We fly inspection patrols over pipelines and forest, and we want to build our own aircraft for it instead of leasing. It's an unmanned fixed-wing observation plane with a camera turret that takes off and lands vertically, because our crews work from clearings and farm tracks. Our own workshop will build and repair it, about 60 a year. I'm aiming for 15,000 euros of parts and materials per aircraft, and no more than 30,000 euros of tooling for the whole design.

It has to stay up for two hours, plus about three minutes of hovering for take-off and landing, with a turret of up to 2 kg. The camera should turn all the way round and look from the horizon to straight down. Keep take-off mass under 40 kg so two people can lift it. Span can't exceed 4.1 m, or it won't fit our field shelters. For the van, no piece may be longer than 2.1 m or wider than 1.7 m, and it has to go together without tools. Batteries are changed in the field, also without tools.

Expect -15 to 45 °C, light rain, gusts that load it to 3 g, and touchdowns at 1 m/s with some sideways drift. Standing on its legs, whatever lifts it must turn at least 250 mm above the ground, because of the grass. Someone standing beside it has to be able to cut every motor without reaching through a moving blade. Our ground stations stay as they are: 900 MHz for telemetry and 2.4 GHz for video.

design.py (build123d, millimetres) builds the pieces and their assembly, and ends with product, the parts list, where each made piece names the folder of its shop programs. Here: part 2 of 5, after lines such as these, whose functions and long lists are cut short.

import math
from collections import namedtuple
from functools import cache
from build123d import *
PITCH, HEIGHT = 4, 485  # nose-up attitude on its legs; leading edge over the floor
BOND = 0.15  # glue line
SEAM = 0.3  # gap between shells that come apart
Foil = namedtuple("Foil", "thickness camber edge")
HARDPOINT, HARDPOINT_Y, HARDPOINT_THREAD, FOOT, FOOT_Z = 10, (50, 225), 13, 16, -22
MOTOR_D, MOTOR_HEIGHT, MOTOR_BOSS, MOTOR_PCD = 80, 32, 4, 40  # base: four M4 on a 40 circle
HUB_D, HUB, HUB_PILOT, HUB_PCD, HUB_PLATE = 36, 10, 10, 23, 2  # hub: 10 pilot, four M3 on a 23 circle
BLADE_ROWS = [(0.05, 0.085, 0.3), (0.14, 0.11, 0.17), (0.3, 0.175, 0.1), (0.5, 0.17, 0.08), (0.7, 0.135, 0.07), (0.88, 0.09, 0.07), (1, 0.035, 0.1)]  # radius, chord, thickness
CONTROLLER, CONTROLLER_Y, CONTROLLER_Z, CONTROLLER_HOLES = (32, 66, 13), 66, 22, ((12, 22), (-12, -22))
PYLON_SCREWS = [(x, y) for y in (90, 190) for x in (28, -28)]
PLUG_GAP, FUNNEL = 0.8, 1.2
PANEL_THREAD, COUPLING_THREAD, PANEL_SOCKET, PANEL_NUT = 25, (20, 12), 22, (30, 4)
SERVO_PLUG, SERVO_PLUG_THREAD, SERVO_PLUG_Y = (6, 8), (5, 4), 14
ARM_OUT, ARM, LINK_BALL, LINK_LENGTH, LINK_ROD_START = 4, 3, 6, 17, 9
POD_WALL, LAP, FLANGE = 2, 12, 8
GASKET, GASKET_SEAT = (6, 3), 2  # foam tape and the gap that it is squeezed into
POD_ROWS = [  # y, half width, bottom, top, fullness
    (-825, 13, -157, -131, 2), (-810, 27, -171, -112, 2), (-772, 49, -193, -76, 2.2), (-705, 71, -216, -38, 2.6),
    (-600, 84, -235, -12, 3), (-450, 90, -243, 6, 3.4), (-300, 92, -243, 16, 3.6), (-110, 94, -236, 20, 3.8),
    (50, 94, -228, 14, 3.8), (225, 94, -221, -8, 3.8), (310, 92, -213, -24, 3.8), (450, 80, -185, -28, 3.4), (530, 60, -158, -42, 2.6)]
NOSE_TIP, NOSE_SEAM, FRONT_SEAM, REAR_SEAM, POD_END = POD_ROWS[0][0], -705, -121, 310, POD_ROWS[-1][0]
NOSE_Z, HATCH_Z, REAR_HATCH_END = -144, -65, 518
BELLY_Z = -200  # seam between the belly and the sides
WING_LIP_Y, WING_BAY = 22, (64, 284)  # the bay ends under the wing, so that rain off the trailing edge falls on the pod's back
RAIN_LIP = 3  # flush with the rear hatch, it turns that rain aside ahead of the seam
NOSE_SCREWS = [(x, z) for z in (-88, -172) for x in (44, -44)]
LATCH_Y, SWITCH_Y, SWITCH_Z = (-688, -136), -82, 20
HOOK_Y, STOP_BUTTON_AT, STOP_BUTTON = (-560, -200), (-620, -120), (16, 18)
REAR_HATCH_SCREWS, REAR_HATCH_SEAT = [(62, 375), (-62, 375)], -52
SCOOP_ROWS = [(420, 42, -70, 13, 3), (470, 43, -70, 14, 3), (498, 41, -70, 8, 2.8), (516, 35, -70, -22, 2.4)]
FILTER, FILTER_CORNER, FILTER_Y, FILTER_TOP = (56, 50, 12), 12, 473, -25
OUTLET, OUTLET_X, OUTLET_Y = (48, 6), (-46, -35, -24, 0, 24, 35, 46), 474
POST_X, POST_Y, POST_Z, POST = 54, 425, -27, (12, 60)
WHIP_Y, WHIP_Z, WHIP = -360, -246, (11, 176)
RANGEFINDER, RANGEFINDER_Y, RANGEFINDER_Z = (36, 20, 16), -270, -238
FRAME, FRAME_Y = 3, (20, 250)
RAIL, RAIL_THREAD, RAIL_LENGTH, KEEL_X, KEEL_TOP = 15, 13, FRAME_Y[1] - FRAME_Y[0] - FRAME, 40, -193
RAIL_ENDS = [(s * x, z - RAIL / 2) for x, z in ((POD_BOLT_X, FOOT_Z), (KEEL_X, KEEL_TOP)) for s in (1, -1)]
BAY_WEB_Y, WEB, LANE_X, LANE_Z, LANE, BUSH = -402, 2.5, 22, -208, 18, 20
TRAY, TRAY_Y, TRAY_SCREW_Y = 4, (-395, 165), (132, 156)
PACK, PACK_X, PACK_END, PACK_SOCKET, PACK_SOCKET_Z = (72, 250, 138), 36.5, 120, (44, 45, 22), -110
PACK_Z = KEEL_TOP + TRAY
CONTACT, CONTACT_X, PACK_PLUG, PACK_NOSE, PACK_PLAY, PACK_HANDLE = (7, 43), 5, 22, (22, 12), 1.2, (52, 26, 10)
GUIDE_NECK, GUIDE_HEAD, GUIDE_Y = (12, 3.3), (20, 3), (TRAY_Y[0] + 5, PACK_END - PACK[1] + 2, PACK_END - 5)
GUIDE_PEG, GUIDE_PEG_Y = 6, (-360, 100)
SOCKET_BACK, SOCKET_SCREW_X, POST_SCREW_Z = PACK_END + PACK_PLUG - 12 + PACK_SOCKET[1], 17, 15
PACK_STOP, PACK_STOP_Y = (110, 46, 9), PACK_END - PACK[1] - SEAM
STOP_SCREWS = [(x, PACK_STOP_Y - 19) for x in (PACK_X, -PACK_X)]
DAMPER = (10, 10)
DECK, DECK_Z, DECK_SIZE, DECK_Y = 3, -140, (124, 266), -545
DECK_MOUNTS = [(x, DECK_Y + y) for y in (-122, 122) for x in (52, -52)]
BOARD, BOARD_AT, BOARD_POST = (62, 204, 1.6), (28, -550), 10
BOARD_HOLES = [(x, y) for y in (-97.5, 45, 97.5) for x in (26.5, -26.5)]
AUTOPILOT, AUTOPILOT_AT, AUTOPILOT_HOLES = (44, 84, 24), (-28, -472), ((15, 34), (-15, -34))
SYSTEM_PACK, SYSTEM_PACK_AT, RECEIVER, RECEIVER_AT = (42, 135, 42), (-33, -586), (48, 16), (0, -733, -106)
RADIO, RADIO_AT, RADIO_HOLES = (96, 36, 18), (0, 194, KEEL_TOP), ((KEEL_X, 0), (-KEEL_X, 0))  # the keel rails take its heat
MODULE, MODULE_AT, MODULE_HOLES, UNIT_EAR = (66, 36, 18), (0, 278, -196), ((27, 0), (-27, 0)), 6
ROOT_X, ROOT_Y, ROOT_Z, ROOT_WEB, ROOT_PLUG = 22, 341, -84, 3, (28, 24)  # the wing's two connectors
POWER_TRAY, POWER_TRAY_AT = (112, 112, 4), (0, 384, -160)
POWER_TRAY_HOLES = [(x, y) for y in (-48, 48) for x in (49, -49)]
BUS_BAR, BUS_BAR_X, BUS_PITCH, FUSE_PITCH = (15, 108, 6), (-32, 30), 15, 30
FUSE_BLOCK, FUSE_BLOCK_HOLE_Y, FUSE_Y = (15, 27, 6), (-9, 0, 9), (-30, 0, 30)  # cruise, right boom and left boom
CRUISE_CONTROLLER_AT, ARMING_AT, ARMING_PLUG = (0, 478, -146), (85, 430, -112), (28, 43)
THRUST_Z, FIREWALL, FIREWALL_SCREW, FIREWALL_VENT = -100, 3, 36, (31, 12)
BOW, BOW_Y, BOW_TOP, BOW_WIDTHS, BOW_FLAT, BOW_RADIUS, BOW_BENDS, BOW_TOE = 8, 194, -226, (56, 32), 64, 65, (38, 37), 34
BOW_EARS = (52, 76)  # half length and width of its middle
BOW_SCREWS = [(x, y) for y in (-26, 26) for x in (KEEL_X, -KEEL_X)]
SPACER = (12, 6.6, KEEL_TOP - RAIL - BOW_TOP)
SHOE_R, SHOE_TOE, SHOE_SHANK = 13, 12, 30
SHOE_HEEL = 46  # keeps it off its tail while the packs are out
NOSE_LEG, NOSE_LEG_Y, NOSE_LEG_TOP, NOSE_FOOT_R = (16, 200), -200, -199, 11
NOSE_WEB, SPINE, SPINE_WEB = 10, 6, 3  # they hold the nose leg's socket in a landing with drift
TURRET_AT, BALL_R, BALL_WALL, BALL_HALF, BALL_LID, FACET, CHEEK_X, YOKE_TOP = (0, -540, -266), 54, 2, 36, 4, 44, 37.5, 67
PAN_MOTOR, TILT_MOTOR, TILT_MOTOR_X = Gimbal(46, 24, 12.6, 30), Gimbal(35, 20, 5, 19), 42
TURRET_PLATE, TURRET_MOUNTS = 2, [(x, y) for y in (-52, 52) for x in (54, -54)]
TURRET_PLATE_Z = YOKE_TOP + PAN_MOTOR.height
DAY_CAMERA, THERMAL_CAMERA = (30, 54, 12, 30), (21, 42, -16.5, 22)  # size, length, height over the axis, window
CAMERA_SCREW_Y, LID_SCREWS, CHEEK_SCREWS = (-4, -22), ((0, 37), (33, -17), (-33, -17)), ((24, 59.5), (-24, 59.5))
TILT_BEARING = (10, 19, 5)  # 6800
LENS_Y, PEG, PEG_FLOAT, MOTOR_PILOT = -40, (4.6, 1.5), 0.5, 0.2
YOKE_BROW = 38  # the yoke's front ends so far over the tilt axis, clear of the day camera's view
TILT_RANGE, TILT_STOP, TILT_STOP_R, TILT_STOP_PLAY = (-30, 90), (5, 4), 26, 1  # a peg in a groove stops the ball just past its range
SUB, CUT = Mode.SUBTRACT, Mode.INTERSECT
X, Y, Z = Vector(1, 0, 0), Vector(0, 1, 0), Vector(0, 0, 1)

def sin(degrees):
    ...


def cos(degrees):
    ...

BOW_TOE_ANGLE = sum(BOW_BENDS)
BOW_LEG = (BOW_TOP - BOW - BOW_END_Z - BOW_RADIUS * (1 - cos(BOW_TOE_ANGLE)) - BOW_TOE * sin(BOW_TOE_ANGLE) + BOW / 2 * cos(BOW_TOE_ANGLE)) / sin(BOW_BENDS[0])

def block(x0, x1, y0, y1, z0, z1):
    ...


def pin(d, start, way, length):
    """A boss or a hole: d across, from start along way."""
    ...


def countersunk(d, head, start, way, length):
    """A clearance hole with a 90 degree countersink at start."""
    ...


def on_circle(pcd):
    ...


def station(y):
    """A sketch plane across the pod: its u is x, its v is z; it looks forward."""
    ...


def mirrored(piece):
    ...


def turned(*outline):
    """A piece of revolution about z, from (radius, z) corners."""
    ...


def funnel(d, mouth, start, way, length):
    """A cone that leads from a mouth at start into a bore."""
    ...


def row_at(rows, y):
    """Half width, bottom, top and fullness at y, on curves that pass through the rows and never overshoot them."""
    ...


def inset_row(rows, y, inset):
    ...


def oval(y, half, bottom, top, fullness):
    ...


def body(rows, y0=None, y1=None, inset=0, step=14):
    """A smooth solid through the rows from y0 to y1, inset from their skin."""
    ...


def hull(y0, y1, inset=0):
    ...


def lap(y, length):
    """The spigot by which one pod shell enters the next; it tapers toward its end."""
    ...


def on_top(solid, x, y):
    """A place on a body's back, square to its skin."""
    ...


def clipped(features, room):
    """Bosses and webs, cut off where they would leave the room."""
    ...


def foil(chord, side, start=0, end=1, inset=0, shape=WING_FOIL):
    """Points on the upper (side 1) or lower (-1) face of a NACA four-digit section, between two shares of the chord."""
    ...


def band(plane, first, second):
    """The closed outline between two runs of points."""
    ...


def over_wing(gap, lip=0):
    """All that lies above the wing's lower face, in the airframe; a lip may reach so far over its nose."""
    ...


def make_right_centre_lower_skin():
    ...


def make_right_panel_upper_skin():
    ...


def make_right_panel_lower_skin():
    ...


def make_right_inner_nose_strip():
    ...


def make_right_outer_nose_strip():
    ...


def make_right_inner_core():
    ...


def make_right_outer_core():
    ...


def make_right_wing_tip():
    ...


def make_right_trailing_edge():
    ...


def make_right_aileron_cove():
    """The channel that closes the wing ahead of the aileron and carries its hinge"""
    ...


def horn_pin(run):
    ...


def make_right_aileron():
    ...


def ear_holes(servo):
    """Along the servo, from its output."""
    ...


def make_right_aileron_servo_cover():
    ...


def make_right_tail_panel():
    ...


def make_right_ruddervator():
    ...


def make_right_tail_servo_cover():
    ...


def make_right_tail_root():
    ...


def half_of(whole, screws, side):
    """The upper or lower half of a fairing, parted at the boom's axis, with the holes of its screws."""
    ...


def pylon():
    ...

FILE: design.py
@cache
def make_pylon_fairing():
    return half_of(pylon(), PYLON_SCREWS, 1)


@cache
def make_pylon_cover():
    return half_of(pylon(), PYLON_SCREWS, -1)


# ---------------------------------------------------------------- pod

def zone(y0=-900, y1=600, z0=-300, z1=50):
    return block(-150, 150, y0, y1, z0, z1)


def cabin(inset=0):
    """The pod between the nose cover and the rear shell, with a little to spare at each end."""
    return hull(NOSE_SEAM - FLANGE, REAR_SEAM + FLANGE, inset)


LATCHES = [on_top(cabin(), 0, y) for y in LATCH_Y]
LATCH_SEAT = POD_WALL + BOND
FLANGE_RUNS = [(FRONT_SEAM + LAP + 1, FRAME_Y[0] - 1), (FRAME_Y[0] + FRAME + 1, FRAME_Y[1] - 1), (FRAME_Y[1] + FRAME + 1, REAR_SEAM - LAP - 1)]


def flange(root, tongue, shape=cabin, recess=0):
    """A strip that grows from the inside of one shell, in the zone root, and backs the next in the zone tongue"""
    with BuildPart() as part:
        add([shape(1) & root, shape(POD_WALL + (recess or BOND)) & tongue])
        add(shape(POD_WALL + 2 + recess), mode=SUB)
    return part.part


def side_flange(y0, y1, seam, way, shape=cabin, reach=FLANGE):
    return flange(zone(y0, y1, seam - 4 * way, seam), zone(y0, y1, seam, seam + reach * way), shape)


def shell(room, shape=cabin):
    return (shape() & room).cut(shape(POD_WALL))


def bay(inset=0):
    return hull(REAR_SEAM, POD_END, inset)


def insert_hole(at, way, d=3):
    return pin(d + 1, at, way, d + 3.5)


def latch_tab(latch, reach):
    """Takes the insert of one of the hatch's screws"""
    boss = pin(12, (0, 0, -LATCH_SEAT), -Z, 9).fuse(block(-5, 5, 0, reach, -LATCH_SEAT - GASKET_SEAT - 0.5, -LATCH_SEAT - 9))
    return latch * boss.cut(insert_hole((0, 0, -LATCH_SEAT), -Z, 4))


def deck_brackets(root, mounts):
    """Arms on a bulkhead that carry the avionics tray's dampers"""
    top = DECK_Z - DAMPER[1]
    return [block(x - 6, x + 6, root, y + math.copysign(6, y - root), top - 10, top).cut(insert_hole((x, y, top), -Z)) for x, y in mounts]


@cache
def make_nose_cover():
    with BuildPart() as part:
        add(hull(NOSE_TIP, NOSE_SEAM))
        add(hull(NOSE_TIP + 8, NOSE_SEAM + 1, POD_WALL), mode=SUB)
        lugs = [block(x - math.copysign(5, x), 2 * x, NOSE_SEAM - 14, NOSE_SEAM - 3, z - 5, z + 5) for x, z in NOSE_SCREWS]
        add(clipped(lugs, hull(NOSE_SEAM - 16, NOSE_SEAM, 1)))
        add([insert_hole((x, NOSE_SEAM - 3, z), -Y) for x, z in NOSE_SCREWS], mode=SUB)
        add(pin(PITOT_SPIGOT + 2 * BOND, (0, NOSE_TIP, NOSE_Z), Y, 12), mode=SUB)
    return part.part


PITOT_SPIGOT, PITOT_BORE = 14, 8
PITOT_MOUNT_OUTLINE = [(PITOT_SPIGOT / 2 - 0.5, -9), (PITOT_SPIGOT / 2, -8.5), (PITOT_SPIGOT / 2, 0), (13, 0), (13, 2), (8, 12)]


@cache
def make_pitot_mount():
    return turned(*PITOT_MOUNT_OUTLINE, (PITOT_BORE / 2, 12), (PITOT_BORE / 2, -9))


TURRET_DAMPER_Z = TURRET_AT[2] + TURRET_PLATE_Z - DAMPER[1]


@cache
def make_nose_bulkhead():
    """Bonded into the belly and the sides; its spigot locates the nose cover"""
    y0 = NOSE_SEAM
    with BuildPart() as part:
        add(cabin(POD_WALL + BOND) & zone(y0, y0 + FLANGE + 2))
        add(cabin(POD_WALL + GASKET_SEAT + 2) & zone(y0 + WEB), mode=SUB)
        add(zone(y0 + WEB, y0 + 20, HATCH_Z).cut(cabin(POD_WALL + GASKET_SEAT)), mode=SUB)
        extrude(Face(oval(y0 - 3, *inset_row(POD_ROWS, y0 - 3, POD_WALL + SEAM))), 4, dir=Y)
        add([latch_tab(LATCHES[0], -18), *deck_brackets(y0, DECK_MOUNTS[:2])])
        with BuildSketch(station(y0 + WEB)):
            with Locations((0, NOSE_Z + 14)):
                RectangleRounded(76, 112, 24)
            with Locations(*NOSE_SCREWS):
                Circle(3.4 / 2)
        extrude(amount=WEB + 3, mode=SUB)
        _, y, z = RECEIVER_AT  # a shelf holds the satellite receiver and compass ahead of all magnets, packs and converters
        add([block(-40, 40, y0 - 3, y0 + WEB, z - 9, z), block(-20, 20, y, y0, z - WEB, z), pin(40, RECEIVER_AT, -Z, WEB), block(-1, 1, y, y0, z - 9, z)])
    return part.part


@cache
def make_front_belly():
    y0, y1, (width, length, _) = NOSE_SEAM, FRONT_SEAM, RANGEFINDER
    with BuildPart() as part:
        add(shell(zone(y0, y1, z1=BELLY_Z)))
        add(side_flange(y0 + FLANGE + 3, y1 - FLANGE - 1, BELLY_Z, 1))
        add(flange(zone(y1 - FLANGE, y1, z1=BELLY_Z - 1), zone(y1, y1 + LAP, z1=BELLY_Z - 1)))
        # bay bulkhead, webs under the battery tray, and sockets
        spine_y = RANGEFINDER_Y + length / 2 + 1
        stations = (BAY_WEB_Y, TRAY_Y[0] + 70, spine_y, NOSE_LEG_Y - NOSE_WEB / 2, y1 - 14)
        walls = [(y, y + thickness) for y, thickness in zip(stations, (WEB, WEB, SPINE_WEB, NOSE_WEB, WEB))]
        add(clipped([zone(*wall, z1=DECK_Z - DAMPER[1] if wall[0] == BAY_WEB_Y else KEEL_TOP) for wall in walls], cabin(POD_WALL + 1)))
        webs = [zone(*wall, z1=BELLY_Z - 2) for wall in walls]
        webs += [pin(11, (x, y + TURRET_AT[1], BELLY_Z - 2), -Z, 50) for x, y in TURRET_MOUNTS]
        webs += [pin(NOSE_LEG[0] + 8, (0, NOSE_LEG_Y, KEEL_TOP), -Z, 60), pin(14, (0, WHIP_Y, WHIP_Z + 12), -Z, 12)]
        webs += [block(-SPINE / 2, SPINE / 2, spine_y, stations[-1] + 1, -250, KEEL_TOP)]  # braces the nose leg's socket
        webs += [post for x, y in STOP_SCREWS for post in (pin(12, (x, y, KEEL_TOP), -Z, 60), block(x - 1.5, x + 1.5, y, stations[-1] + 1, -250, KEEL_TOP))]
        webs.append(block(-width / 2 - 2, width / 2 + 2, RANGEFINDER_Y - length / 2 - 2, RANGEFINDER_Y + length / 2 + 2, -250, RANGEFINDER_Z + 6))
        add(clipped(webs, cabin(0.8)))
        add([pin(11, (x, y + TURRET_AT[1], TURRET_DAMPER_Z), -Z, TURRET_DAMPER_Z - BELLY_Z + 2) for x, y in TURRET_MOUNTS])
        add([pin(14, (0, WHIP_Y, WHIP_Z), Z, 6), pin(NOSE_LEG[0] + 7, (0, NOSE_LEG_Y, -237), -Z, 22), *deck_brackets(BAY_WEB_Y + WEB, DECK_MOUNTS[2:])])
        add([insert_hole((x, y + TURRET_AT[1], TURRET_DAMPER_Z), -Z) for x, y in TURRET_MOUNTS], mode=SUB)
        add([insert_hole((x, y, KEEL_TOP), -Z, 4) for x, y in STOP_SCREWS], mode=SUB)
        add(pin(2 * BALL_R + 8, (0, TURRET_AT[1], -260), Z, 50), mode=SUB)
        add([pin(NOSE_LEG[0] + 2 * BOND, (0, NOSE_LEG_Y, NOSE_LEG_TOP), -Z, 80), pin(7, (0, WHIP_Y, WHIP_Z), Z, 14)], mode=SUB)
        add(block(-width / 2 - BOND, width / 2 + BOND, RANGEFINDER_Y - length / 2 - BOND, RANGEFINDER_Y + length / 2 + BOND, RANGEFINDER_Z, -220), mode=SUB)
        add(block(-15, 15, RANGEFINDER_Y - 7, RANGEFINDER_Y + 7, -250, RANGEFINDER_Z + 1), mode=SUB)
        add([pin(LANE, (x, BAY_WEB_Y - 1, LANE_Z), Y, 300) for x in (LANE_X, -LANE_X)], mode=SUB)  # cable ways
        with BuildSketch(station(BAY_WEB_Y + WEB)):
            with Locations((LANE_X, LANE_Z + 8), (-LANE_X, LANE_Z + 8)):
                SlotCenterToCenter(16, LANE, rotation=90)
        extrude(amount=WEB, mode=SUB)
    return part.part


@cache
def make_rear_belly():
    mounts = [(MODULE_AT[0] + x, MODULE_AT[1] + y, MODULE_AT[2]) for x, y in MODULE_HOLES]
    with BuildPart() as part:
        add(shell(zone(FRONT_SEAM, REAR_SEAM, z1=BELLY_Z)))
        add([side_flange(*run, BELLY_Z, 1) for run in FLANGE_RUNS])
        add(clipped([pin(9, at, -Z, 30) for at in mounts], cabin(1)))
        add([insert_hole(at, -Z) for at in mounts], mode=SUB)
        add([pin(SPACER[0] + 1, (x, BOW_Y + y, -240), Z, 30) for x, y in BOW_SCREWS], mode=SUB)
    return part.part


@cache
def make_right_pod_side():
    with BuildPart() as part:
        add(shell(block(0, 150, NOSE_SEAM + BOND, REAR_SEAM - BOND, BELLY_Z + BOND, HATCH_Z - BOND)))
    return part.part


@cache
def make_right_hatch_rail():
    """Stiffens the side's edge and carries the hatch's gasket"""
    ends = NOSE_SEAM + FLANGE + 2 + SEAM, FRONT_SEAM - FLANGE - SEAM
    with BuildPart() as part:
        add(cabin(POD_WALL + BOND) & block(0, 150, *ends, HATCH_Z - 10, HATCH_Z))
        add(cabin(POD_WALL + GASKET_SEAT) & block(0, 150, *ends, HATCH_Z, HATCH_Z + FLANGE))
        add(cabin(POD_WALL + GASKET_SEAT + 2), mode=SUB)
    return part.part


@cache
def make_right_hatch_hook():
    """Bonded inside the hatch, its tongue drops behind the rail and keeps the edge on the gasket"""
    rail, top = POD_WALL + GASKET_SEAT + 2 + SEAM, HATCH_Z + FLANGE + SEAM
    with BuildPart() as part:
        add(cabin(POD_WALL + BOND) & block(0, 150, *HOOK_Y, top, top + 10))
        add(cabin(POD_WALL + GASKET_SEAT) & zone(z0=top + 2), mode=SUB)
        add(cabin(rail + 2), mode=SUB)
        extrude((part.part & cabin(rail)).faces().sort_by(Axis.Z)[0], 5, dir=-Z)
    return part.part


@cache
def make_hatch():
    with BuildPart() as part:
        add(shell(zone(NOSE_SEAM + SEAM, FRONT_SEAM - SEAM, HATCH_Z + BOND)))
        add([latch * pin(4.5, (0, 0, 1), -Z, 5) for latch in LATCHES], mode=SUB)
    return part.part


@cache
def make_wing_saddle():
    """The pod's back round the wing; its flanges back the sides and both hatches."""
    y0, y1 = FRONT_SEAM, REAR_SEAM
    with BuildPart() as part:
        add(shell(zone(y0, y1, HATCH_Z)))
        add([side_flange(*run, HATCH_Z, -1) for run in FLANGE_RUNS])
        add(flange(zone(y0, y0 + 6, HATCH_Z), zone(y0 - FLANGE, y0, HATCH_Z), recess=GASKET_SEAT))
        add(flange(zone(WING_BAY[1], y1, HATCH_Z + 6), zone(y1, y1 + 5, HATCH_Z + 6)))
        lip = extrude(Face(oval(y1, *row_at(POD_ROWS, y1))), RAIN_LIP, dir=-Y, mode=Mode.PRIVATE)
        add((lip & zone(z0=HATCH_Z + 6)).cut(cabin(1)))
        add(over_wing(2 * SEAM, WING_LIP_Y), mode=SUB)
        add(block(-WING_BAY[0], WING_BAY[0], WING_LIP_Y + 3, WING_BAY[1], -40, 40), mode=SUB)
        add(clipped([block(-7, 7, y0 + 1, y0 + 12, 6, 30), pin(26, (0, SWITCH_Y, SWITCH_Z - 6), Z, 20)], cabin(0.8)))
        add([latch_tab(LATCHES[1], 22), pin(24, (0, SWITCH_Y, SWITCH_Z - 3), Z, 4)])
        add(pin(12 + 2 * BOND, (0, SWITCH_Y, 0), Z, 30), mode=SUB)
    return part.part


FIREWALL_SCREWS = [(x, THRUST_Z + z) for z in (FIREWALL_SCREW, -FIREWALL_SCREW) for x in (FIREWALL_SCREW, -FIREWALL_SCREW)]


@cache
def make_rear_shell():
    y0, y1 = REAR_SEAM, POD_END
    with BuildPart() as part:
        add(bay())
        add([zone(y1=REAR_HATCH_END + SEAM, z0=HATCH_Z), bay(POD_WALL) & zone(y0 + FLANGE, y1 - 9)], mode=SUB)
        add(lap(y0, -LAP) & zone(z1=HATCH_Z - 1))
        extrude(Face(oval(y0 + FLANGE + 1, *inset_row(POD_ROWS, y0, POD_WALL + 2.5))), LAP + FLANGE + 2, dir=-Y, mode=SUB)
        add(side_flange(y0 + LAP, REAR_HATCH_END - 25, HATCH_Z, 1, bay, 4))
        add(pin(MOTOR_D + 2, (0, y1 - 10, THRUST_Z), Y, 12), mode=SUB)
        tray = [(POWER_TRAY_AT[0] + x, POWER_TRAY_AT[1] + y, POWER_TRAY_AT[2]) for x, y in POWER_TRAY_HOLES]
        controller = [(x, CRUISE_CONTROLLER_AT[1] + y, CRUISE_CONTROLLER_AT[2]) for x, y in CONTROLLER_HOLES]
        bosses = [pin(10, at, -Z, 60) for at in tray + controller]
        bosses += [block(x - math.copysign(5, x), 2 * x, y - 5, y + 5, HATCH_Z - 8, HATCH_Z) for x, y in REAR_HATCH_SCREWS]
        bosses.append(pin(38, (ARMING_AT[0] - 10, *ARMING_AT[1:]), X, 20))
        low = 2 * ROOT_Z - HATCH_Z  # a web carries the wing's sockets
        bosses += [zone(ROOT_Y, ROOT_Y + ROOT_WEB, low, HATCH_Z), zone(ROOT_Y, ROOT_Y + 14, low, low + POD_WALL)]
        add(clipped(bosses, bay(0.8)))
        add(pin(38, (ARMING_AT[0] - 8, *ARMING_AT[1:]), X, 8))
        add(pin(PANEL_THREAD + SEAM, (ARMING_AT[0] - 12, *ARMING_AT[1:]), X, 20), mode=SUB)
        add([pin(PANEL_THREAD + SEAM, (x, ROOT_Y, ROOT_Z), Y, ROOT_WEB) for x in (ROOT_X, -ROOT_X)], mode=SUB)
        add([insert_hole(at, -Z) for at in tray + controller + [(x, y, HATCH_Z) for x, y in REAR_HATCH_SCREWS]], mode=SUB)
        add([insert_hole((x, y1, z), -Y, 4) for x, z in FIREWALL_SCREWS], mode=SUB)
        with BuildSketch(Plane.XY.offset(-130)):  # the scoop's air leaves here
            with Locations(*((x, OUTLET_Y) for x in OUTLET_X)):
                SlotOverall(*OUTLET, rotation=90)
        extrude(amount=-70, mode=SUB)
    return part.part


@cache
def make_rear_hatch():
    with BuildPart() as part:
        add(shell(zone(REAR_SEAM + SEAM, REAR_HATCH_END, HATCH_Z), bay))
        add(clipped([pin(10, (x, y, HATCH_Z), Z, 50) for x, y in REAR_HATCH_SCREWS], bay(1)))
        add([pin(15, (x, POST_Y, POST_Z), -Z, 17) for x in (POST_X, -POST_X)])
        for x, y in REAR_HATCH_SCREWS:
            add([pin(3.4, (x, y, HATCH_Z), Z, 20), pin(6.5, (x, y, REAR_HATCH_SEAT), Z, 40)], mode=SUB)
        add([pin(7, (x, POST_Y, POST_Z), -Z, 20) for x in (POST_X, -POST_X)], mode=SUB)
        # A collar sheds the scoop's rain and holds its filter on a ledge
        for grow, sink, mode in ((2, FILTER[2] + 4, Mode.ADD), (0, FILTER[2], SUB), (-1, FILTER[2] + 4, SUB)):
            with BuildSketch(Plane.XY.offset(FILTER_TOP)):
                with Locations((0, FILTER_Y)):
                    RectangleRounded(FILTER[0] + 2 * grow, FILTER[1] + 2 * grow, FILTER_CORNER + grow)
            extrude(amount=-sink, mode=mode)
    return part.part


@cache
def make_air_scoop():
    with BuildPart() as part:
        add(body(SCOOP_ROWS, step=6))
        add(body(SCOOP_ROWS, SCOOP_ROWS[0][0] - 1, SCOOP_ROWS[-1][0] - 4, POD_WALL, step=6), mode=SUB)
        add([bay(-BOND), pin(6, (0, SCOOP_ROWS[-1][0], -38), -Y, 6)], mode=SUB)  # with a drain at its back
    return part.part


def frame_outline(y):
    """The pod's inside at a frame, under the wing, as a face on the frame's plane."""
    a, b = (inset_row(POD_ROWS, v, POD_WALL + BOND) for v in (y, y + FRAME))
    return station(y).to_local_coords(Face(oval(y, min(a[0], b[0]), max(a[1], b[1]), min(a[2], b[2]) + 0.35, a[3])))


def wing_frame(y, windows, holes):
    """Carries the wing and keel rails"""
    with BuildPart() as part:
        with BuildSketch(station(y + FRAME)):
            add(frame_outline(y))
            split(bisect_by=Plane.ZX.offset(FOOT_Z), keep=Keep.BOTTOM)
            for x, z, width, height, radius in windows:
                with Locations((x, z)):
                    RectangleRounded(width, height, radius, mode=SUB)
            for x, z, d in [(x, z, 5.5) for x, z in RAIL_ENDS] + holes:
                with Locations((x, z)):
                    Circle(d / 2, mode=SUB)
        extrude(amount=FRAME)
    return part.part


POST_SCREWS = [(x, PACK_SOCKET_Z + z) for x in (PACK_X, -PACK_X) for z in (POST_SCREW_Z, -POST_SCREW_Z)]


@cache
def make_front_wing_frame():
    height = PACK[2] + TRAY + 5
    return wing_frame(FRAME_Y[0], [(0, KEEL_TOP - 0.5 + height / 2, 2 * PACK_X + PACK[0] + 5, height, 3)], [(x, LANE_Z, BUSH) for x in (LANE_X, -LANE_X)])


@cache
def make_rear_wing_frame():
    windows = [(0, -61, 84, 54, 12), (0, -160, 130, 54, 18), *((x, PACK_SOCKET_Z, 24, 16, 4) for x in (PACK_X, -PACK_X)),
               *((x, -68, 22, 44, 10) for x in (64, -64))]
    return wing_frame(FRAME_Y[1], windows, [(x, z, 3.4) for x, z in POST_SCREWS])


@cache
def make_socket_post():
    """Holds a pack's socket ahead of the rear frame; its cables run inside"""
    length = FRAME_Y[1] - SOCKET_BACK
    with BuildPart() as part:
        for start, size, depth in ((4, (PACK_SOCKET[0], PACK_SOCKET[2] + 2), 4), (length, (26, 20), length), (length, (26, 2 * POST_SCREW_Z + 12), 11)):
            with BuildSketch(station(start)):
                RectangleRounded(*size, 4)
            extrude(amount=depth)
        with BuildSketch(station(length)):
            RectangleRounded(21, 14, 3)
        extrude(amount=length, mode=SUB)
        add([pin(3.4, (x, 0, 0), Y, 4) for x in (SOCKET_SCREW_X, -SOCKET_SCREW_X)], mode=SUB)
        add([pin(4, (0, length, z), -Y, 11) for z in (POST_SCREW_Z, -POST_SCREW_Z)], mode=SUB)
    return part.part


@cache
def make_pack_guide():
    """A pack is set down on its plain front half; its rear half has a head that holds the pack down and leads it to the socket"""
    (neck, high), (head, thick), (front, middle, rear) = GUIDE_NECK, GUIDE_HEAD, GUIDE_Y
    with BuildPart() as part:
        with BuildSketch(station(rear)):
            Rectangle(neck, high, align=(Align.CENTER, Align.MIN))
        extrude(amount=rear - front)
        chamfer(part.edges().filter_by(Axis.Y).group_by(Axis.Z)[-1], 1)
        add(block(-neck / 2, neck / 2, middle, rear, 0, high))
        with BuildSketch(Plane.XY.offset(high)):
            side = [(neck / 2 - 1, middle), (head / 2, middle + 20), (head / 2, rear)]
            Polygon(*side, *((-x, y) for x, y in side[::-1]), align=None)
        extrude(amount=thick)
        chamfer(part.edges().filter_by(Axis.X).group_by(Axis.Z)[-1].sort_by(Axis.Y)[0], 2)
        add([pin(GUIDE_PEG, (0, y, 0), -Z, TRAY - 1) for y in GUIDE_PEG_Y])
        add(pin(5, (0, STOP_SCREWS[0][1], 0), Z, high), mode=SUB)
    return part.part


@cache
def make_pack_stop():
    """Screwed down ahead of the packs, it keeps them in their sockets"""
    with BuildPart() as part:
        with BuildSketch():
            with Locations((0, PACK_STOP_Y - PACK_STOP[1] / 2)):
                RectangleRounded(*PACK_STOP[:2], 5)
                SlotOverall(48, 18, mode=SUB)
            with Locations(*STOP_SCREWS):
                Circle(4.5 / 2, mode=SUB)
        extrude(amount=PACK_STOP[2])
    return part.part


def rail(holes):
    """A square bar between the frames, with M5 in each end"""
    with BuildPart() as part:
        with BuildSketch(station(RAIL_LENGTH)):
            Rectangle(RAIL, RAIL)
        extrude(amount=RAIL_LENGTH)
        add([pin(5, (0, 0, 0), Y, RAIL_THREAD), pin(5, (0, RAIL_LENGTH, 0), -Y, RAIL_THREAD)], mode=SUB)
        add([pin(d, (0, y, -RAIL / 2), Z, RAIL) for y, d in holes], mode=SUB)
    return part.part


RAIL_Y = FRAME_Y[0] + FRAME
WING_RAIL_HOLES = [(y - RAIL_Y, 6) for y in HARDPOINT_Y]
KEEL_RAIL_HOLES = [(y - RAIL_Y, 4) for y in (*TRAY_SCREW_Y, RADIO_AT[1])] + [(BOW_Y + y - RAIL_Y, 6) for x, y in BOW_SCREWS if x > 0]


@cache
def make_wing_rail():
    return rail(WING_RAIL_HOLES)


@cache
def make_keel_rail():
    return rail(KEEL_RAIL_HOLES)


@cache
def make_firewall():
    """Takes a motor base of four M4 on a 40 circle"""
    with BuildPart() as part:
        with BuildSketch(station(POD_END + FIREWALL)):
            add(station(POD_END).to_local_coords(Face(oval(POD_END, *inset_row(POD_ROWS, POD_END, 0.5)))))
            with Locations(*FIREWALL_SCREWS, *((x, THRUST_Z + z) for x, z in on_circle(MOTOR_PCD))):
                Circle(4.5 / 2, mode=SUB)
            with Locations((0, THRUST_Z)):
                Circle(8, mode=SUB)
                with PolarLocations(FIREWALL_VENT[0], 8):
                    Circle(FIREWALL_VENT[1] / 2, mode=SUB)
        extrude(amount=FIREWALL)
    return part.part


TRAY_SCREWS = [(x, y) for y in TRAY_SCREW_Y for x in (KEEL_X, -KEEL_X)]


@cache
def make_battery_tray():
    """The packs are lowered on its front half and slid aft into their sockets"""
    with BuildPart() as part:
        with BuildSketch():
            with Locations((0, sum(TRAY_Y) / 2)):
                RectangleRounded(2 * PACK_X + PACK[0], TRAY_Y[1] - TRAY_Y[0], 8)
            with Locations(*((0, y) for y in (-285, -165, -40, 90))):
                SlotOverall(84, 44, rotation=90, mode=SUB)
            with Locations((0, WHIP_Y)):
                Circle(12, mode=SUB)
            with Locations(*STOP_SCREWS):
                Circle(5 / 2, mode=SUB)
            with Locations(*((x, y) for x in (PACK_X, -PACK_X) for y in GUIDE_PEG_Y)):
                Circle(GUIDE_PEG / 2 + BOND, mode=SUB)
        extrude(amount=TRAY)
        add([countersunk(4.5, 9, (x, y, TRAY), -Z, TRAY) for x, y in TRAY_SCREWS], mode=SUB)
    return part.part


def shifted(points, at):
    return [(at[0] + x, at[1] + y) for x, y in points]


@cache
def make_avionics_tray():
    """Stands on four dampers"""
    with BuildPart() as part:
        with BuildSketch():
            with Locations((0, DECK_Y)):
                RectangleRounded(*DECK_SIZE, 10)
            with Locations(*DECK_MOUNTS, *shifted(BOARD_HOLES, BOARD_AT), *shifted(AUTOPILOT_HOLES, AUTOPILOT_AT)):
                Circle(3.4 / 2, mode=SUB)
            with Locations(*shifted([(s * (SYSTEM_PACK[0] / 2 + 1), 0) for s in (1, -1)], SYSTEM_PACK_AT)):
                RectangleRounded(3, 24, 1, mode=SUB)
            with Locations(BOARD_AT):
                SlotOverall(BOARD[1] - 50, 34, rotation=90, mode=SUB)
        extrude(amount=DECK)
    return part.part


@cache
def make_supply_board():
    """Makes 5 V, 12 V and a rail of 7.4 V for each servo from either of two sources, and passes the signals on"""
    with BuildPart() as part:
        with BuildSketch():
            RectangleRounded(*BOARD[:2], 3)
            with Locations(*BOARD_HOLES):
                Circle(3.2 / 2, mode=SUB)
        extrude(amount=BOARD[2])
    return part.part


BUS_HOLE_Y = [k * BUS_PITCH for k in range(-3, 4)]
BUS_MOUNT_Y = (BUS_HOLE_Y[0], BUS_HOLE_Y[-1])
FUSE_BLOCK_X = BUS_BAR_X[0] + FUSE_PITCH


@cache
def make_power_tray():
    """Insulates the bus bars"""
    with BuildPart() as part:
        with BuildSketch():
            RectangleRounded(*POWER_TRAY[:2], 7)
            with Locations(*POWER_TRAY_HOLES):
                Circle(3.4 / 2, mode=SUB)
            with Locations(*((x, y) for x in BUS_BAR_X for y in BUS_MOUNT_Y), *((FUSE_BLOCK_X, y + v) for y in FUSE_Y for v in FUSE_BLOCK_HOLE_Y)):
                Circle(5.5 / 2, mode=SUB)
        extrude(amount=POWER_TRAY[2])
    return part.part


def tapped_bar(size, holes):
    with BuildPart() as part:
        with BuildSketch():
            Rectangle(*size[:2])
            with Locations(*((0, y) for y in holes)):
                Circle(5 / 2, mode=SUB)
        extrude(amount=size[2])
    return part.part


@cache
def make_bus_bar():
    """Five M5 terminals and two M5 for its own screws"""
    return tapped_bar(BUS_BAR, BUS_HOLE_Y)


@cache
def make_fuse_block():
    """Joins a fuse to the lug of its branch"""
    return tapped_bar(FUSE_BLOCK, FUSE_BLOCK_HOLE_Y)


# ---------------------------------------------------------------- legs

def bow_plane(stage):
    """A plane on the bow's underside, its u running outboard: at the start of the leg (1) or of the toe (2)."""
    first, both = BOW_BENDS[0], BOW_TOE_ANGLE
    at = Vector(BOW_FLAT + BOW_RADIUS * sin(first), 0, -BOW_RADIUS * (1 - cos(first)))
    if stage == 2:
        at += Vector(BOW_LEG * cos(first) + BOW_RADIUS * (sin(both) - sin(first)), 0, -BOW_LEG * sin(first) - BOW_RADIUS * (cos(first) - cos(both)))
    angle = first if stage == 1 else both
    return Plane(at, x_dir=(cos(angle), 0, -sin(angle)), z_dir=(sin(angle), 0, cos(angle)))


@cache
def make_leg_bow():
    wide, narrow = BOW_WIDTHS
    with BuildPart() as part:
        with BuildSketch():
            side = [(0, BOW_EARS[1] / 2), (BOW_EARS[0], BOW_EARS[1] / 2), (BOW_FLAT, wide / 2)]
            Polygon(*((x, -y) for x, y in side), *side[::-1], align=None)
        extrude(amount=BOW)
        for stage, width in ((1, wide), (2, narrow)):
            plane = bow_plane(stage)
            with BuildSketch(plane):
                length = BOW_LEG if stage == 1 else BOW_TOE
                Polygon((0, -width / 2), (length, -narrow / 2), (length, narrow / 2), (0, width / 2), align=None)
            extrude(amount=BOW)
            with BuildSketch(Plane(plane.origin, x_dir=Y, z_dir=plane.x_dir)):
                Rectangle(width, BOW, align=(Align.CENTER, Align.MIN))
            revolve(axis=Axis(plane.origin - plane.z_dir * BOW_RADIUS, -Y), revolution_arc=BOW_BENDS[stage - 1])
        mirror(about=Plane.YZ)
        add([pin(6.6, (x, y, 0), Z, BOW) for x, y in BOW_SCREWS], mode=SUB)
    return part.part


@cache
def make_leg_spacer():
    """Leads the bow's screws through the belly"""
    d, bore, length = SPACER
    return turned((bore / 2, 0), (d / 2, 0), (d / 2, length), (bore / 2, length))


@cache
def make_shoe():
    with BuildPart() as part:
        sole = Plane.XY.rotated((PITCH / sin(BOW_TOE_ANGLE), 0, 0))  # level with the floor
        with BuildSketch(sole):
            with Locations((0, (SHOE_HEEL - SHOE_TOE) / 2)):
                SlotCenterToCenter(SHOE_TOE + SHOE_HEEL, 2 * SHOE_R, rotation=90)
            split(bisect_by=Plane.YZ)
        revolve(axis=Axis(sole.origin, sole.y_dir))
        with BuildSketch():
            RectangleRounded(BOW + 7, BOW_WIDTHS[1] + 6, 4)
        extrude(amount=SHOE_SHANK)
        with BuildSketch():
            Rectangle(BOW + 2 * BOND, BOW_WIDTHS[1] + 2 * BOND)
        extrude(amount=SHOE_SHANK, mode=SUB)
    return part.part

# ---------------------------------------------------------------- camera turret

LID_X, TILT_ROTOR_X = BALL_LID - BALL_HALF, TILT_MOTOR_X - TILT_MOTOR.height
CAMERAS = (DAY_CAMERA, THERMAL_CAMERA)
# The trunnion is bonded on a mandrel through the tilt motor's bore, and the cup's glue sets with the cheek screwed on: both take up the sintering's scatter.
ALIGN = 0.3
TILT_STOP_ANGLE = -90 - sum(TILT_RANGE) / 2  # the peg lies under the axis at half travel


@cache
def make_camera_ball():
    with BuildPart() as room:
        Sphere(BALL_R - BALL_WALL, rotation=(0, 90, 0))
        add(block(-BALL_R, BALL_HALF - BALL_WALL, 3.5 - FACET, BALL_R, -BALL_R, BALL_R), mode=CUT)
        add(pin(TILT_MOTOR.d + 5, (TILT_ROTOR_X - 3, 0, 0), X, 20), mode=SUB)
        add([block(LID_X - 1, LID_X + 10, y - 3.5 - 20 * (y < 0), y + 3.5 + 20 * (y > 0), z - 3.5, z + 3.5 + 20 * (y == 0)) for y, z in LID_SCREWS], mode=SUB)
    with BuildPart() as part:
        Sphere(BALL_R, rotation=(0, 90, 0))
        add(block(LID_X, BALL_HALF, -FACET, BALL_R, -BALL_R, BALL_R), mode=CUT)
        add(room.part, mode=SUB)
        add(pin(TILT_STOP[0], (BALL_HALF, TILT_STOP_R * cos(TILT_STOP_ANGLE), TILT_STOP_R * sin(TILT_STOP_ANGLE)), X, TILT_STOP[1]))
        add([pin(TILT_MOTOR.d + MOTOR_PILOT, (TILT_ROTOR_X, 0, 0), X, 3), pin(TILT_MOTOR.d + 2, (TILT_ROTOR_X + 3, 0, 0), X, 20), pin(7, (0, 0, 0), X, 30)], mode=SUB)
        add([pin(2.9, (0, y, z), X, 30) for y, z in on_circle(TILT_MOTOR.pcd)], mode=SUB)
        add([pin(1.8, (LID_X, y, z), X, 9) for y, z in LID_SCREWS], mode=SUB)
        add(peg_seats(PEG[0], LID_X, LID_SCREWS[1:], 5), mode=SUB)
        for _, _, z, window in CAMERAS:
            add([pin(window + 2 * BOND, (0, -FACET, z), Y, 2), pin(window - 3, (0, -FACET, z), Y, 6)], mode=SUB)
    return part.part


@cache
def make_ball_lid():
    with BuildPart() as part:
        Sphere(BALL_R, rotation=(0, 90, 0))
        add(block(-BALL_HALF, LID_X, -FACET, BALL_R, -BALL_R, BALL_R), mode=CUT)
        add([pin(14, (LID_X, 0, 0), X, 4), *(pin(PEG[0], (LID_X, y, z), X, PEG[1]) for y, z in LID_SCREWS[1:])])
        for size, _, z, _ in CAMERAS:
            for y in CAMERA_SCREW_Y:
                add(pin(8, (LID_X, y, z), X, -size / 2 - LID_X))
                add([pin(2.9, (-BALL_HALF, y, z), X, 30), pin(5.2, (-BALL_HALF, y, z), X, BALL_HALF - size / 2 - 3)], mode=SUB)
        for y, z in LID_SCREWS:
            add([pin(2.7, (-BALL_HALF, y, z), X, BALL_LID + PEG[1]), pin(4.8, (-BALL_HALF, y, z), X, 2)], mode=SUB)
        add(pin(8 + 2 * ALIGN, (-BALL_HALF, 0, 0), X, 10), mode=SUB)
    return part.part


TRUNNION_SEAT = TILT_BEARING[0] + 0.01  # k6
TRUNNION_OUTLINE = [(3.6, -8), (4, -7.6), (4, 0), (6.2, 0), (6.2, CHEEK_X - BALL_HALF), (TRUNNION_SEAT / 2, CHEEK_X - BALL_HALF), (TRUNNION_SEAT / 2, 6.6),
                    (TRUNNION_SEAT / 2 - 0.4, 7)]
TRUNNION_BORE = 5


@cache
def make_trunnion():
    return turned(*TRUNNION_OUTLINE, (TRUNNION_BORE / 2, 7), (TRUNNION_BORE / 2, -8))


CUP_D, CUP_LENGTH, CUP_BORE = 23, 7, 16
CUP_SEAT = [(TILT_BEARING[1] / 2 + 0.31, 0), (TILT_BEARING[1] / 2 + 0.01, 0.3), (TILT_BEARING[1] / 2 + 0.01, TILT_BEARING[2] + 0.4),
            (CUP_BORE / 2, TILT_BEARING[2] + 0.4)]


@cache
def make_bearing_cup():
    """Gives the tilt bearing a true seat, 19 H7, in the sintered cheek."""
    return turned(*CUP_SEAT, (CUP_BORE / 2, CUP_LENGTH), (CUP_D / 2, CUP_LENGTH), (CUP_D / 2, 0))


@cache
def peg_seats(d, x, places, slot):
    """A round seat for the first peg, and for the second a slot that runs toward the first."""
    (y, z), (far_y, far_z) = places
    with BuildPart() as part:
        with BuildSketch(Plane.YZ.offset(x)):
            with Locations((y, z)):
                Circle((d + MOTOR_PILOT) / 2)
            SlotCenterPoint((far_y + slot / 2 - PEG_FLOAT, far_z), (far_y - PEG_FLOAT, far_z), d + MOTOR_PILOT)
        extrude(amount=PEG[1] + SEAM)
    return part.part


def turret_fork():
    with BuildPart() as part:
        with BuildSketch(Plane.YZ):
            with BuildLine():
                Polyline((BALL_R, 0), (BALL_R, YOKE_TOP), (0, YOKE_TOP), (0, -BALL_R))
                RadiusArc((BALL_R, 0), (0, -BALL_R), BALL_R)
            make_face()
        revolve(axis=Axis.Z)
        with BuildPart(mode=Mode.PRIVATE) as room:
            add(pin(2 * BALL_R - 5, (0, 0, 30), Z, YOKE_TOP - 33))
            add([block(-BALL_R, -CHEEK_X + 12, y - 4.5, y + 4.5, z - 4, YOKE_TOP) for y, z in CHEEK_SCREWS], mode=SUB)
        add([room.part, pin(2 * BALL_R + 3, (-CHEEK_X, 0, 0), X, 2 * CHEEK_X)], mode=SUB)
        add([block(s * (CHEEK_X + 1), s * (BALL_R - 2.5), -2.5, 2.5, -2.5, 35) for s in (1, -1)], mode=SUB)  # cable ways
    return part.part


@cache
def make_turret_yoke():
    with BuildPart() as part:
        add(turret_fork())
        split(bisect_by=Plane.YZ.offset(-CHEEK_X))
        add(block(-BALL_HALF, BALL_HALF, -BALL_R - 1, 0, 0, YOKE_BROW), mode=SUB)
        with BuildSketch(Plane.YZ.offset(BALL_HALF)):
            with BuildLine(mode=Mode.PRIVATE):
                track = CenterArc((0, 0), TILT_STOP_R, TILT_STOP_ANGLE + TILT_RANGE[0], TILT_RANGE[1] - TILT_RANGE[0])
            SlotArc(track, TILT_STOP[0] + 2 * TILT_STOP_PLAY)
        extrude(amount=TILT_STOP[1] + TILT_STOP_PLAY, mode=SUB)
        add([pin(TILT_MOTOR.d + MOTOR_PILOT, (0, 0, 0), X, TILT_MOTOR_X), funnel(TILT_MOTOR.d, TILT_MOTOR.d + 2, (CHEEK_X, 0, 0), X, 1)], mode=SUB)
        for y, z in on_circle(TILT_MOTOR.pcd):
            add([pin(2.9, (0, y, z), X, BALL_R), pin(5.2, (TILT_MOTOR_X + 3, y, z), X, 12)], mode=SUB)
        add([pin(2.9, (x, y, YOKE_TOP), -Z, 4) for x, y in on_circle(PAN_MOTOR.pcd)] + [pin(7 + BOND, (0, 0, YOKE_TOP), -Z, 4)], mode=SUB)
        add([pin(2.3, (-CHEEK_X, y, z), X, 11) for y, z in CHEEK_SCREWS], mode=SUB)
        add(peg_seats(PEG[0] + 1, -CHEEK_X, CHEEK_SCREWS, 2 * PEG_FLOAT), mode=SUB)
    return part.part


@cache
def make_turret_cheek():
    with BuildPart() as part:
        add(turret_fork())
        split(bisect_by=Plane.YZ.offset(-CHEEK_X), keep=Keep.BOTTOM)
        add(pin(CUP_D + 2 * ALIGN, (-CHEEK_X, 0, 0), -X, CUP_LENGTH), mode=SUB)
        for y, z in CHEEK_SCREWS:
            add(pin(PEG[0] + 1, (-CHEEK_X, y, z), X, PEG[1]))
            add([pin(3.5, (PEG[1] - CHEEK_X, y, z), -X, 6), pin(6.2, (-CHEEK_X - 3, y, z), -X, 14)], mode=SUB)
    return part.part


@cache
def make_turret_plate():
    with BuildPart() as part:
        with BuildSketch():
            RectangleRounded(2 * TURRET_MOUNTS[0][0] + 14, 14 - 2 * TURRET_MOUNTS[0][1], 7)
            with Locations(*TURRET_MOUNTS):
                Circle(3.4 / 2, mode=SUB)
            with Locations(*on_circle(PAN_MOTOR.pcd)):
                Circle(2.9 / 2, mode=SUB)
            Circle(PAN_MOTOR.bore / 2, mode=SUB)
            with PolarLocations(41, 4):
                SlotOverall(56, 24, rotation=90, mode=SUB)
        extrude(amount=TURRET_PLATE)
    return part.part


# ---------------------------------------------------------------- the left-hand pieces
@cache
def make_left_trailing_edge():
    return mirrored(make_right_trailing_edge())


@cache
def make_left_aileron_cove():
    return mirrored(make_right_aileron_cove())


@cache
def make_left_aileron():
    return mirrored(make_right_aileron())


@cache
def make_left_wing_tip():
    return mirrored(make_right_wing_tip())


@cache
def make_left_aileron_servo_cover():
    return mirrored(make_right_aileron_servo_cover())


@cache
def make_left_tail_panel():
    return mirrored(make_right_tail_panel())


@cache
def make_left_tail_root():
    return mirrored(make_right_tail_root())


@cache
def make_left_ruddervator():
    return mirrored(make_right_ruddervator())


@cache
def make_left_hatch_rail():
    return mirrored(make_right_hatch_rail())


@cache
def make_left_tail_servo_cover():
    return mirrored(make_right_tail_servo_cover())


def stop_button_place():
    """On the left side, square to its skin."""
    at, normal = min(cabin().find_intersection_points(Axis((0, *STOP_BUTTON_AT), X)), key=lambda hit: hit[0].X)
    return Plane(at, z_dir=normal)


@cache
def make_left_pod_side():
    with BuildPart() as part:
        add(mirrored(make_right_pod_side()))
        place = stop_button_place().offset(1)
        add(pin(STOP_BUTTON[0], place.origin, -place.z_dir, 5), mode=SUB)
    return part.part


@cache
def make_left_hatch_hook():
    return mirrored(make_right_hatch_hook())


@cache
def make_left_inner_nose_strip():
    return mirrored(make_right_inner_nose_strip())


@cache
def make_left_outer_nose_strip():
    return mirrored(make_right_outer_nose_strip())


@cache
def make_left_inner_core():
    return mirrored(make_right_inner_core())


@cache
def make_left_outer_core():
    return mirrored(make_right_outer_core())


@cache
def make_left_centre_lower_skin():
    return mirrored(make_right_centre_lower_skin())


@cache
def make_left_panel_upper_skin():
    return mirrored(make_right_panel_upper_skin())


@cache
def make_left_panel_lower_skin():
    return mirrored(make_right_panel_lower_skin())


# ---------------------------------------------------------------- bought parts

HEADS = {  # diameter and height of a head, by the thread
    "ISO4762": {2.5: (4.5, 2.5), 3: (5.5, 3), 4: (7, 4), 6: (10, 6)},
    "ISO7380": {3: (5.7, 1.65), 4: (7.6, 2.2), 5: (9.5, 2.75), 6: (10.5, 3.3)},
    "ISO10642": {3: (6.72, 1.86), 4: (8.96, 2.48)},
    "TAPPING": {2.2: (4.2, 1.8), 2.9: (5.5, 2.4)}}


@cache
def make_screw(standard, d, length):
    head, high = HEADS[standard][d]
    r, tip = d / 2, [(d / 2, 0.12 * d - length), (0.38 * d, -length), (0, -length)]
    if standard == "ISO10642":
        outline, top = [(0, 0), (head / 2, 0), (r, -high)], 0
    elif standard == "ISO4762":
        outline, top = [(0, high), (0.45 * head, high), (head / 2, 0.9 * high), (head / 2, 0), (r, 0)], high
    else:
        outline, top = [(0, high), (0.3 * head, high), (head / 2, 0.35 * high), (head / 2, 0), (r, 0)], high
    with BuildPart() as part:
        add(turned(*outline, *tip))
        with BuildSketch(Plane.XY.offset(top)):
            RegularPolygon(0.36 * d, 6)
        extrude(amount=-0.55 * high, mode=SUB)
    return part.part


def ring(outside, bore, z0, z1):
    return turned((bore / 2, z0), (outside / 2, z0), (outside / 2, z1), (bore / 2, z1))


@cache
def make_insert(d, length):
    return ring(d + 1, d, -length, 0)


@cache
def make_washer(bore, outside, thickness):
    return ring(outside, bore, 0, thickness)


@cache
def make_set_screw():
    with BuildPart() as part:
        add(turned((0, 0), (1.5, 0), (1.5, -15.6), (1.1, -16), (0, -16)))
        with BuildSketch():
            RegularPolygon(1.5 / 2, 6, major_radius=False)
        extrude(amount=-2, mode=SUB)
    return part.part


@cache
def make_nut():
    with BuildPart() as part:
        with BuildSketch():
            RegularPolygon(5.5 / 2, 6, major_radius=False)
            Circle(3 / 2, mode=SUB)
        extrude(amount=2.4)
    return part.part


@cache
def make_dowel():
    return turned((0, 0), (1.2, 0), (1.5, 0.3), (1.5, 7.7), (1.2, 8), (0, 8))


def boxed(size, holes=(), d=3.4, depth=None, corner=3):
    """A cased unit that stands on z = 0."""
    with BuildPart() as part:
        with BuildSketch():
            RectangleRounded(*size[:2], corner)
        extrude(amount=size[2])
        if holes:
            add([pin(d, (x, y, 0), Z, depth or size[2]) for x, y in holes], mode=SUB)
    return part.part


@cache
def make_motor_stator():
    """The base lies on z = 0; thrust goes toward +z."""
    with BuildPart() as part:
        add(turned((6.05, 0), (MOTOR_D / 2 - 1, 0), (MOTOR_D / 2, -1), (MOTOR_D / 2, -5), (34, -5), (34, -26), (18, -26), (18, -24), (6.05, -24)))
        add([pin(4, (x, y, 0), -Z, 8) for x, y in on_circle(MOTOR_PCD)], mode=SUB)
    return part.part


HUB_Z = -MOTOR_HEIGHT - MOTOR_BOSS


@cache
def make_motor_bell():
    r, pilot = MOTOR_D / 2, HUB_PILOT / 2 - 0.02
    with BuildPart() as part:
        add(turned((0, -1), (6, -1), (6, -24.3), (17, -24.3), (17, -28), (34.5, -28), (34.5, -5.6), (r, -5.6), (r, 2 - MOTOR_HEIGHT), (r - 2, -MOTOR_HEIGHT),
                   (17, -MOTOR_HEIGHT), (17, HUB_Z), (pilot, HUB_Z), (pilot, HUB_Z - HUB - 1), (pilot - 0.6, HUB_Z - HUB - 1.6), (0, HUB_Z - HUB - 1.6)))
        with BuildSketch(Plane.XY.offset(-27)):
            with PolarLocations(26, 8):
                Circle(6.5)
        extrude(amount=-6, mode=SUB)
        add([pin(3, (x, y, HUB_Z), Z, 9) for x, y in on_circle(HUB_PCD)], mode=SUB)
    return part.part


@cache
def make_propeller(size, hand):
    """Two blades along y; hand 1 turns anticlockwise about +z, the way that it pulls."""
    radius, pitch = size[0] / 2, size[1]
    sections = []
    for share, chord, thickness in BLADE_ROWS:
        r, c = share * radius, chord * radius
        angle = min(math.degrees(math.atan(pitch / (2 * math.pi * r))), 23) if share > 0.1 else 0
        plane = Plane((0, r, -HUB / 2), x_dir=(hand * cos(angle), 0, -sin(angle)), z_dir=(0, -hand, 0))
        shape = Foil(thickness, 0.03 * (share > 0.1), 0.35)
        sections.append(band(plane, *([p - Vector(0.4 * c, 0) for p in foil(c, side, shape=shape)[::2]] for side in (1, -1))))
    blade = Solid.make_loft(sections)
    with BuildPart() as part:
        add([pin(HUB_D, (0, 0, 0), -Z, HUB), blade, Rot(0, 0, 180) * blade])
        add([pin(HUB_PILOT, (0, 0, 0), -Z, HUB), *(pin(3.2, (x, y, 0), -Z, HUB) for x, y in on_circle(HUB_PCD))], mode=SUB)
    return part.part


@cache
def make_motor_controller():
    with BuildPart() as part:
        add(boxed(CONTROLLER, CONTROLLER_HOLES))
        add([pin(6.2, (x, y, 6), Z, 8) for x, y in CONTROLLER_HOLES], mode=SUB)
        add([block(x - 1, x + 1, -40, 40, CONTROLLER[2] - 2.5, 20) for x in (-6, -2, 2, 6)], mode=SUB)
    return part.part


@cache
def make_servo_case(servo):
    """The output stands up from z = 0; the case runs aft."""
    half, front, back = servo.thickness / 2, -servo.output, servo.length - servo.output
    with BuildPart() as part:
        add(block(-half, half, front, back, -servo.height, 0))
        add(block(1 - half, half - 1, front - servo.ear, back + servo.ear, -9, -6.5))
        add([pin(servo.screw + 0.3, (x, y, -6.5), -Z, 3) for y in ear_holes(servo) for x in servo.holes] + [pin(6.05, (0, 0, 0), -Z, 6.2)], mode=SUB)
        add(pin(SERVO_PLUG_THREAD[0], (0, SERVO_PLUG_Y, 0), -Z, SERVO_PLUG_THREAD[1] + 1), mode=SUB)
    return part.part


@cache
def make_servo_arm(length):
    """A 25-tooth spline with its aluminium arm, which runs along y."""
    with BuildPart() as part:
        with BuildSketch(Plane.XY.offset(ARM_OUT)):
            Circle(4.8)
            with Locations((0, length / 2)):
                SlotCenterToCenter(length, 7, rotation=90)
            with Locations((0, length)):
                Circle(1.5, mode=SUB)
        extrude(amount=ARM)
        add(pin(6, (0, 0, -6), Z, 6 + ARM_OUT))
    return part.part


@cache
def make_link_eye():
    with BuildPart() as part:
        add([pin(8.4, (0, 0, -1.8), Z, 3.6), pin(3.4, (0, 3, 0), Y, 5), pin(5.2, (0, 7, 0), Y, LINK_LENGTH - 7)])
        Sphere(LINK_BALL / 2 + 0.03, mode=SUB)
        add(pin(3, (0, LINK_LENGTH, 0), -Y, LINK_LENGTH - LINK_ROD_START + 1), mode=SUB)
    return part.part


@cache
def make_link_ball():
    with BuildPart() as part:
        Sphere(LINK_BALL / 2)
        Cylinder(2.2, LINK_BALL)
        Cylinder(1.53, 2 * LINK_BALL, mode=SUB)
    return part.part


def rod_span(run):
    return Vector(0, run.hinge[0] - run.y, horn_pin(run)[1] - (run.z - run.arm))


def rod_length(run):
    return round(rod_span(run).length - 2 * LINK_ROD_START)


@cache
def make_push_rod(length):
    return turned((0, 0), (1.5, 0), (1.5, -length), (0, -length))


@cache
def make_gimbal_stator(motor):
    with BuildPart() as part:
        add(turned((motor.bore / 2, 0), (motor.d / 2, 0), (motor.d / 2, -6), (motor.d / 2 - 3, -6), (motor.d / 2 - 3, 5.2 - motor.height),
                   (motor.bore / 2, 5.2 - motor.height)))
        add([pin(2.5, (x, y, 0), -Z, 5) for x, y in on_circle(motor.pcd)], mode=SUB)
    return part.part


@cache
def make_gimbal_rotor(motor):
    with BuildPart() as part:
        r = motor.d / 2
        add(turned((motor.bore / 2, -motor.height), (r, -motor.height), (r, -6.3), (r - 2.95, -6.3), (r - 2.95, 5.1 - motor.height),
                   (motor.bore / 2, 5.1 - motor.height)))
        add([pin(2.5, (x, y, -motor.height), Z, 4.2) for x, y in on_circle(motor.pcd)], mode=SUB)
    return part.part


@cache
def make_slip_ring_body():
    return turned((0, 6), (6, 6), (6, 2), (12, 2), (12, 0), (6, 0), (6, -20), (3.55, -20), (3.55, -8), (0, -8))


@cache
def make_slip_ring_shaft():
    return turned((0, -8.2), (3.5, -8.2), (3.5, -TURRET_PLATE - PAN_MOTOR.height - 3), (0, -TURRET_PLATE - PAN_MOTOR.height - 3))


@cache
def make_bearing_ring(inner):
    return ring(12.9, TILT_BEARING[0], 0, TILT_BEARING[2]) if inner else ring(TILT_BEARING[1], 13, 0, TILT_BEARING[2])


@cache
def make_camera(camera):
    """Its lens stands close behind the window."""
    size, length, _, window = camera
    with BuildPart() as part:
        add([block(-size / 2, size / 2, LENS_Y + 8, LENS_Y + length, -size / 2, size / 2), pin(window - 8, (0, LENS_Y, 0), Y, 8)])
        add([pin(2.5, (-size / 2, y, 0), X, 5) for y in CAMERA_SCREW_Y], mode=SUB)
    return part.part


@cache
def make_window(camera):
    return turned((0, 0), (camera[3] / 2, 0), (camera[3] / 2, 2), (0, 2))


@cache
def make_damper():
    """A rubber bobbin with an M3 stud below and an M3 thread above."""
    r, high = DAMPER[0] / 2, DAMPER[1]
    return turned((0, -4), (1.5, -4), (1.5, 0), (r, 0), (r, high), (1.5, high), (1.5, high - 6), (0, high - 6))


@cache
def make_board_post():
    with BuildPart() as part:
        with BuildSketch():
            RegularPolygon(2.75, 6, major_radius=False)
            Circle(1.5, mode=SUB)
        extrude(amount=BOARD_POST)
    return part.part


def keyed(plane, width, height, length, grow=0):
    """The nose of a plug, or the pocket for it: one corner is cut off, so that it enters one way round only."""
    with BuildPart() as part:
        with BuildSketch(plane) as outline:
            Rectangle(width, height)
            chamfer(outline.vertices().sort_by(Axis((0, 0, 0), (1, 1, 0)))[-1], min(width, height) / 4)
            if grow:
                offset(amount=grow, kind=Kind.INTERSECTION)
        extrude(amount=length)
    return part.part


def nose_of(plane, width, height, length):
    nose = keyed(plane, width, height, length)
    return nose.chamfer(0.8, None, nose.faces().sort_by(Axis(plane.origin, plane.z_dir))[-1].edges())


def pocket_for(plane, width, height, length, play, mouth=FUNNEL):
    """With play all round, and a funnel."""
    ends = [keyed(plane.offset(z), width, height, 1, grow).faces().sort_by(Axis(plane.origin, plane.z_dir))[0].outer_wire() for z, grow in ((0, play + mouth), (mouth, play))]
    return [keyed(plane, width, height, length, play), Solid.make_loft(ends, ruled=True)]


@cache
def make_flight_pack():
    """Has a handle at its front, a T-slot in its base and a keyed plug at its back."""
    (width, reach, thick), z, end = PACK_HANDLE, PACK_SOCKET_Z - PACK_Z, PACK[1] / 2
    neck, head = GUIDE_NECK[0] / 2 + SEAM, GUIDE_HEAD[0] / 2 + 0.5
    with BuildPart() as part:
        add(boxed(PACK, corner=5))
        add(nose_of(Plane((0, end, z), x_dir=X, z_dir=Y), *PACK_NOSE, PACK_PLUG))
        add([pin(CONTACT[0], (x, end + PACK_PLUG, z), -Y, 11) for x in (CONTACT_X, -CONTACT_X)], mode=SUB)
        with BuildSketch(Plane.XY.offset(PACK[2] - 2 * thick)):
            with Locations((0, -end)):
                RectangleRounded(width, 2 * reach, 10)
                RectangleRounded(width - 12, 2 * reach - 12, 4, mode=SUB)
        extrude(amount=thick)
        add([block(-neck, neck, -end, end, 0, GUIDE_NECK[1]), block(-head, head, -end, end, GUIDE_NECK[1] - SEAM, GUIDE_NECK[1] + GUIDE_HEAD[1] + 0.5)], mode=SUB)
    return part.part


@cache
def make_cable_bush():
    r = BUSH / 2
    with BuildPart() as part:
        add(turned((LANE / 2, 1.5), (r + 1.5, 1.5), (r + 1.5, 0), (r, 0), (r, -FRAME - 0.2), (r + 0.4, -FRAME - 0.2), (r - 0.3, -FRAME - 2.5),
                   (LANE / 2, -FRAME - 2.5)))
        with BuildSketch():
            with PolarLocations(r, 8):
                Rectangle(4, 1)
        extrude(amount=-FRAME - 3, mode=SUB)
    return part.part


@cache
def make_hatch_gasket():
    """Has its free thickness; the hatch squeezes it by a third."""
    (width, thickness), y0, y1, z = GASKET, NOSE_SEAM + WEB + 0.5, FRONT_SEAM - 1, HATCH_Z + 1
    with BuildPart() as part:
        add(cabin(POD_WALL + GASKET_SEAT - thickness) & zone(y0, y1, z))
        add([zone(y0 + width, y1 - width, z + width), cabin(POD_WALL + GASKET_SEAT)], mode=SUB)
    return part.part


@cache
def make_air_filter():
    """Cut 2 oversize, it grips the collar; with the hatch off, it is squeezed in and out past the ledge."""
    return boxed((FILTER[0] + 2, FILTER[1] + 2, FILTER[2]), corner=FILTER_CORNER + 1)
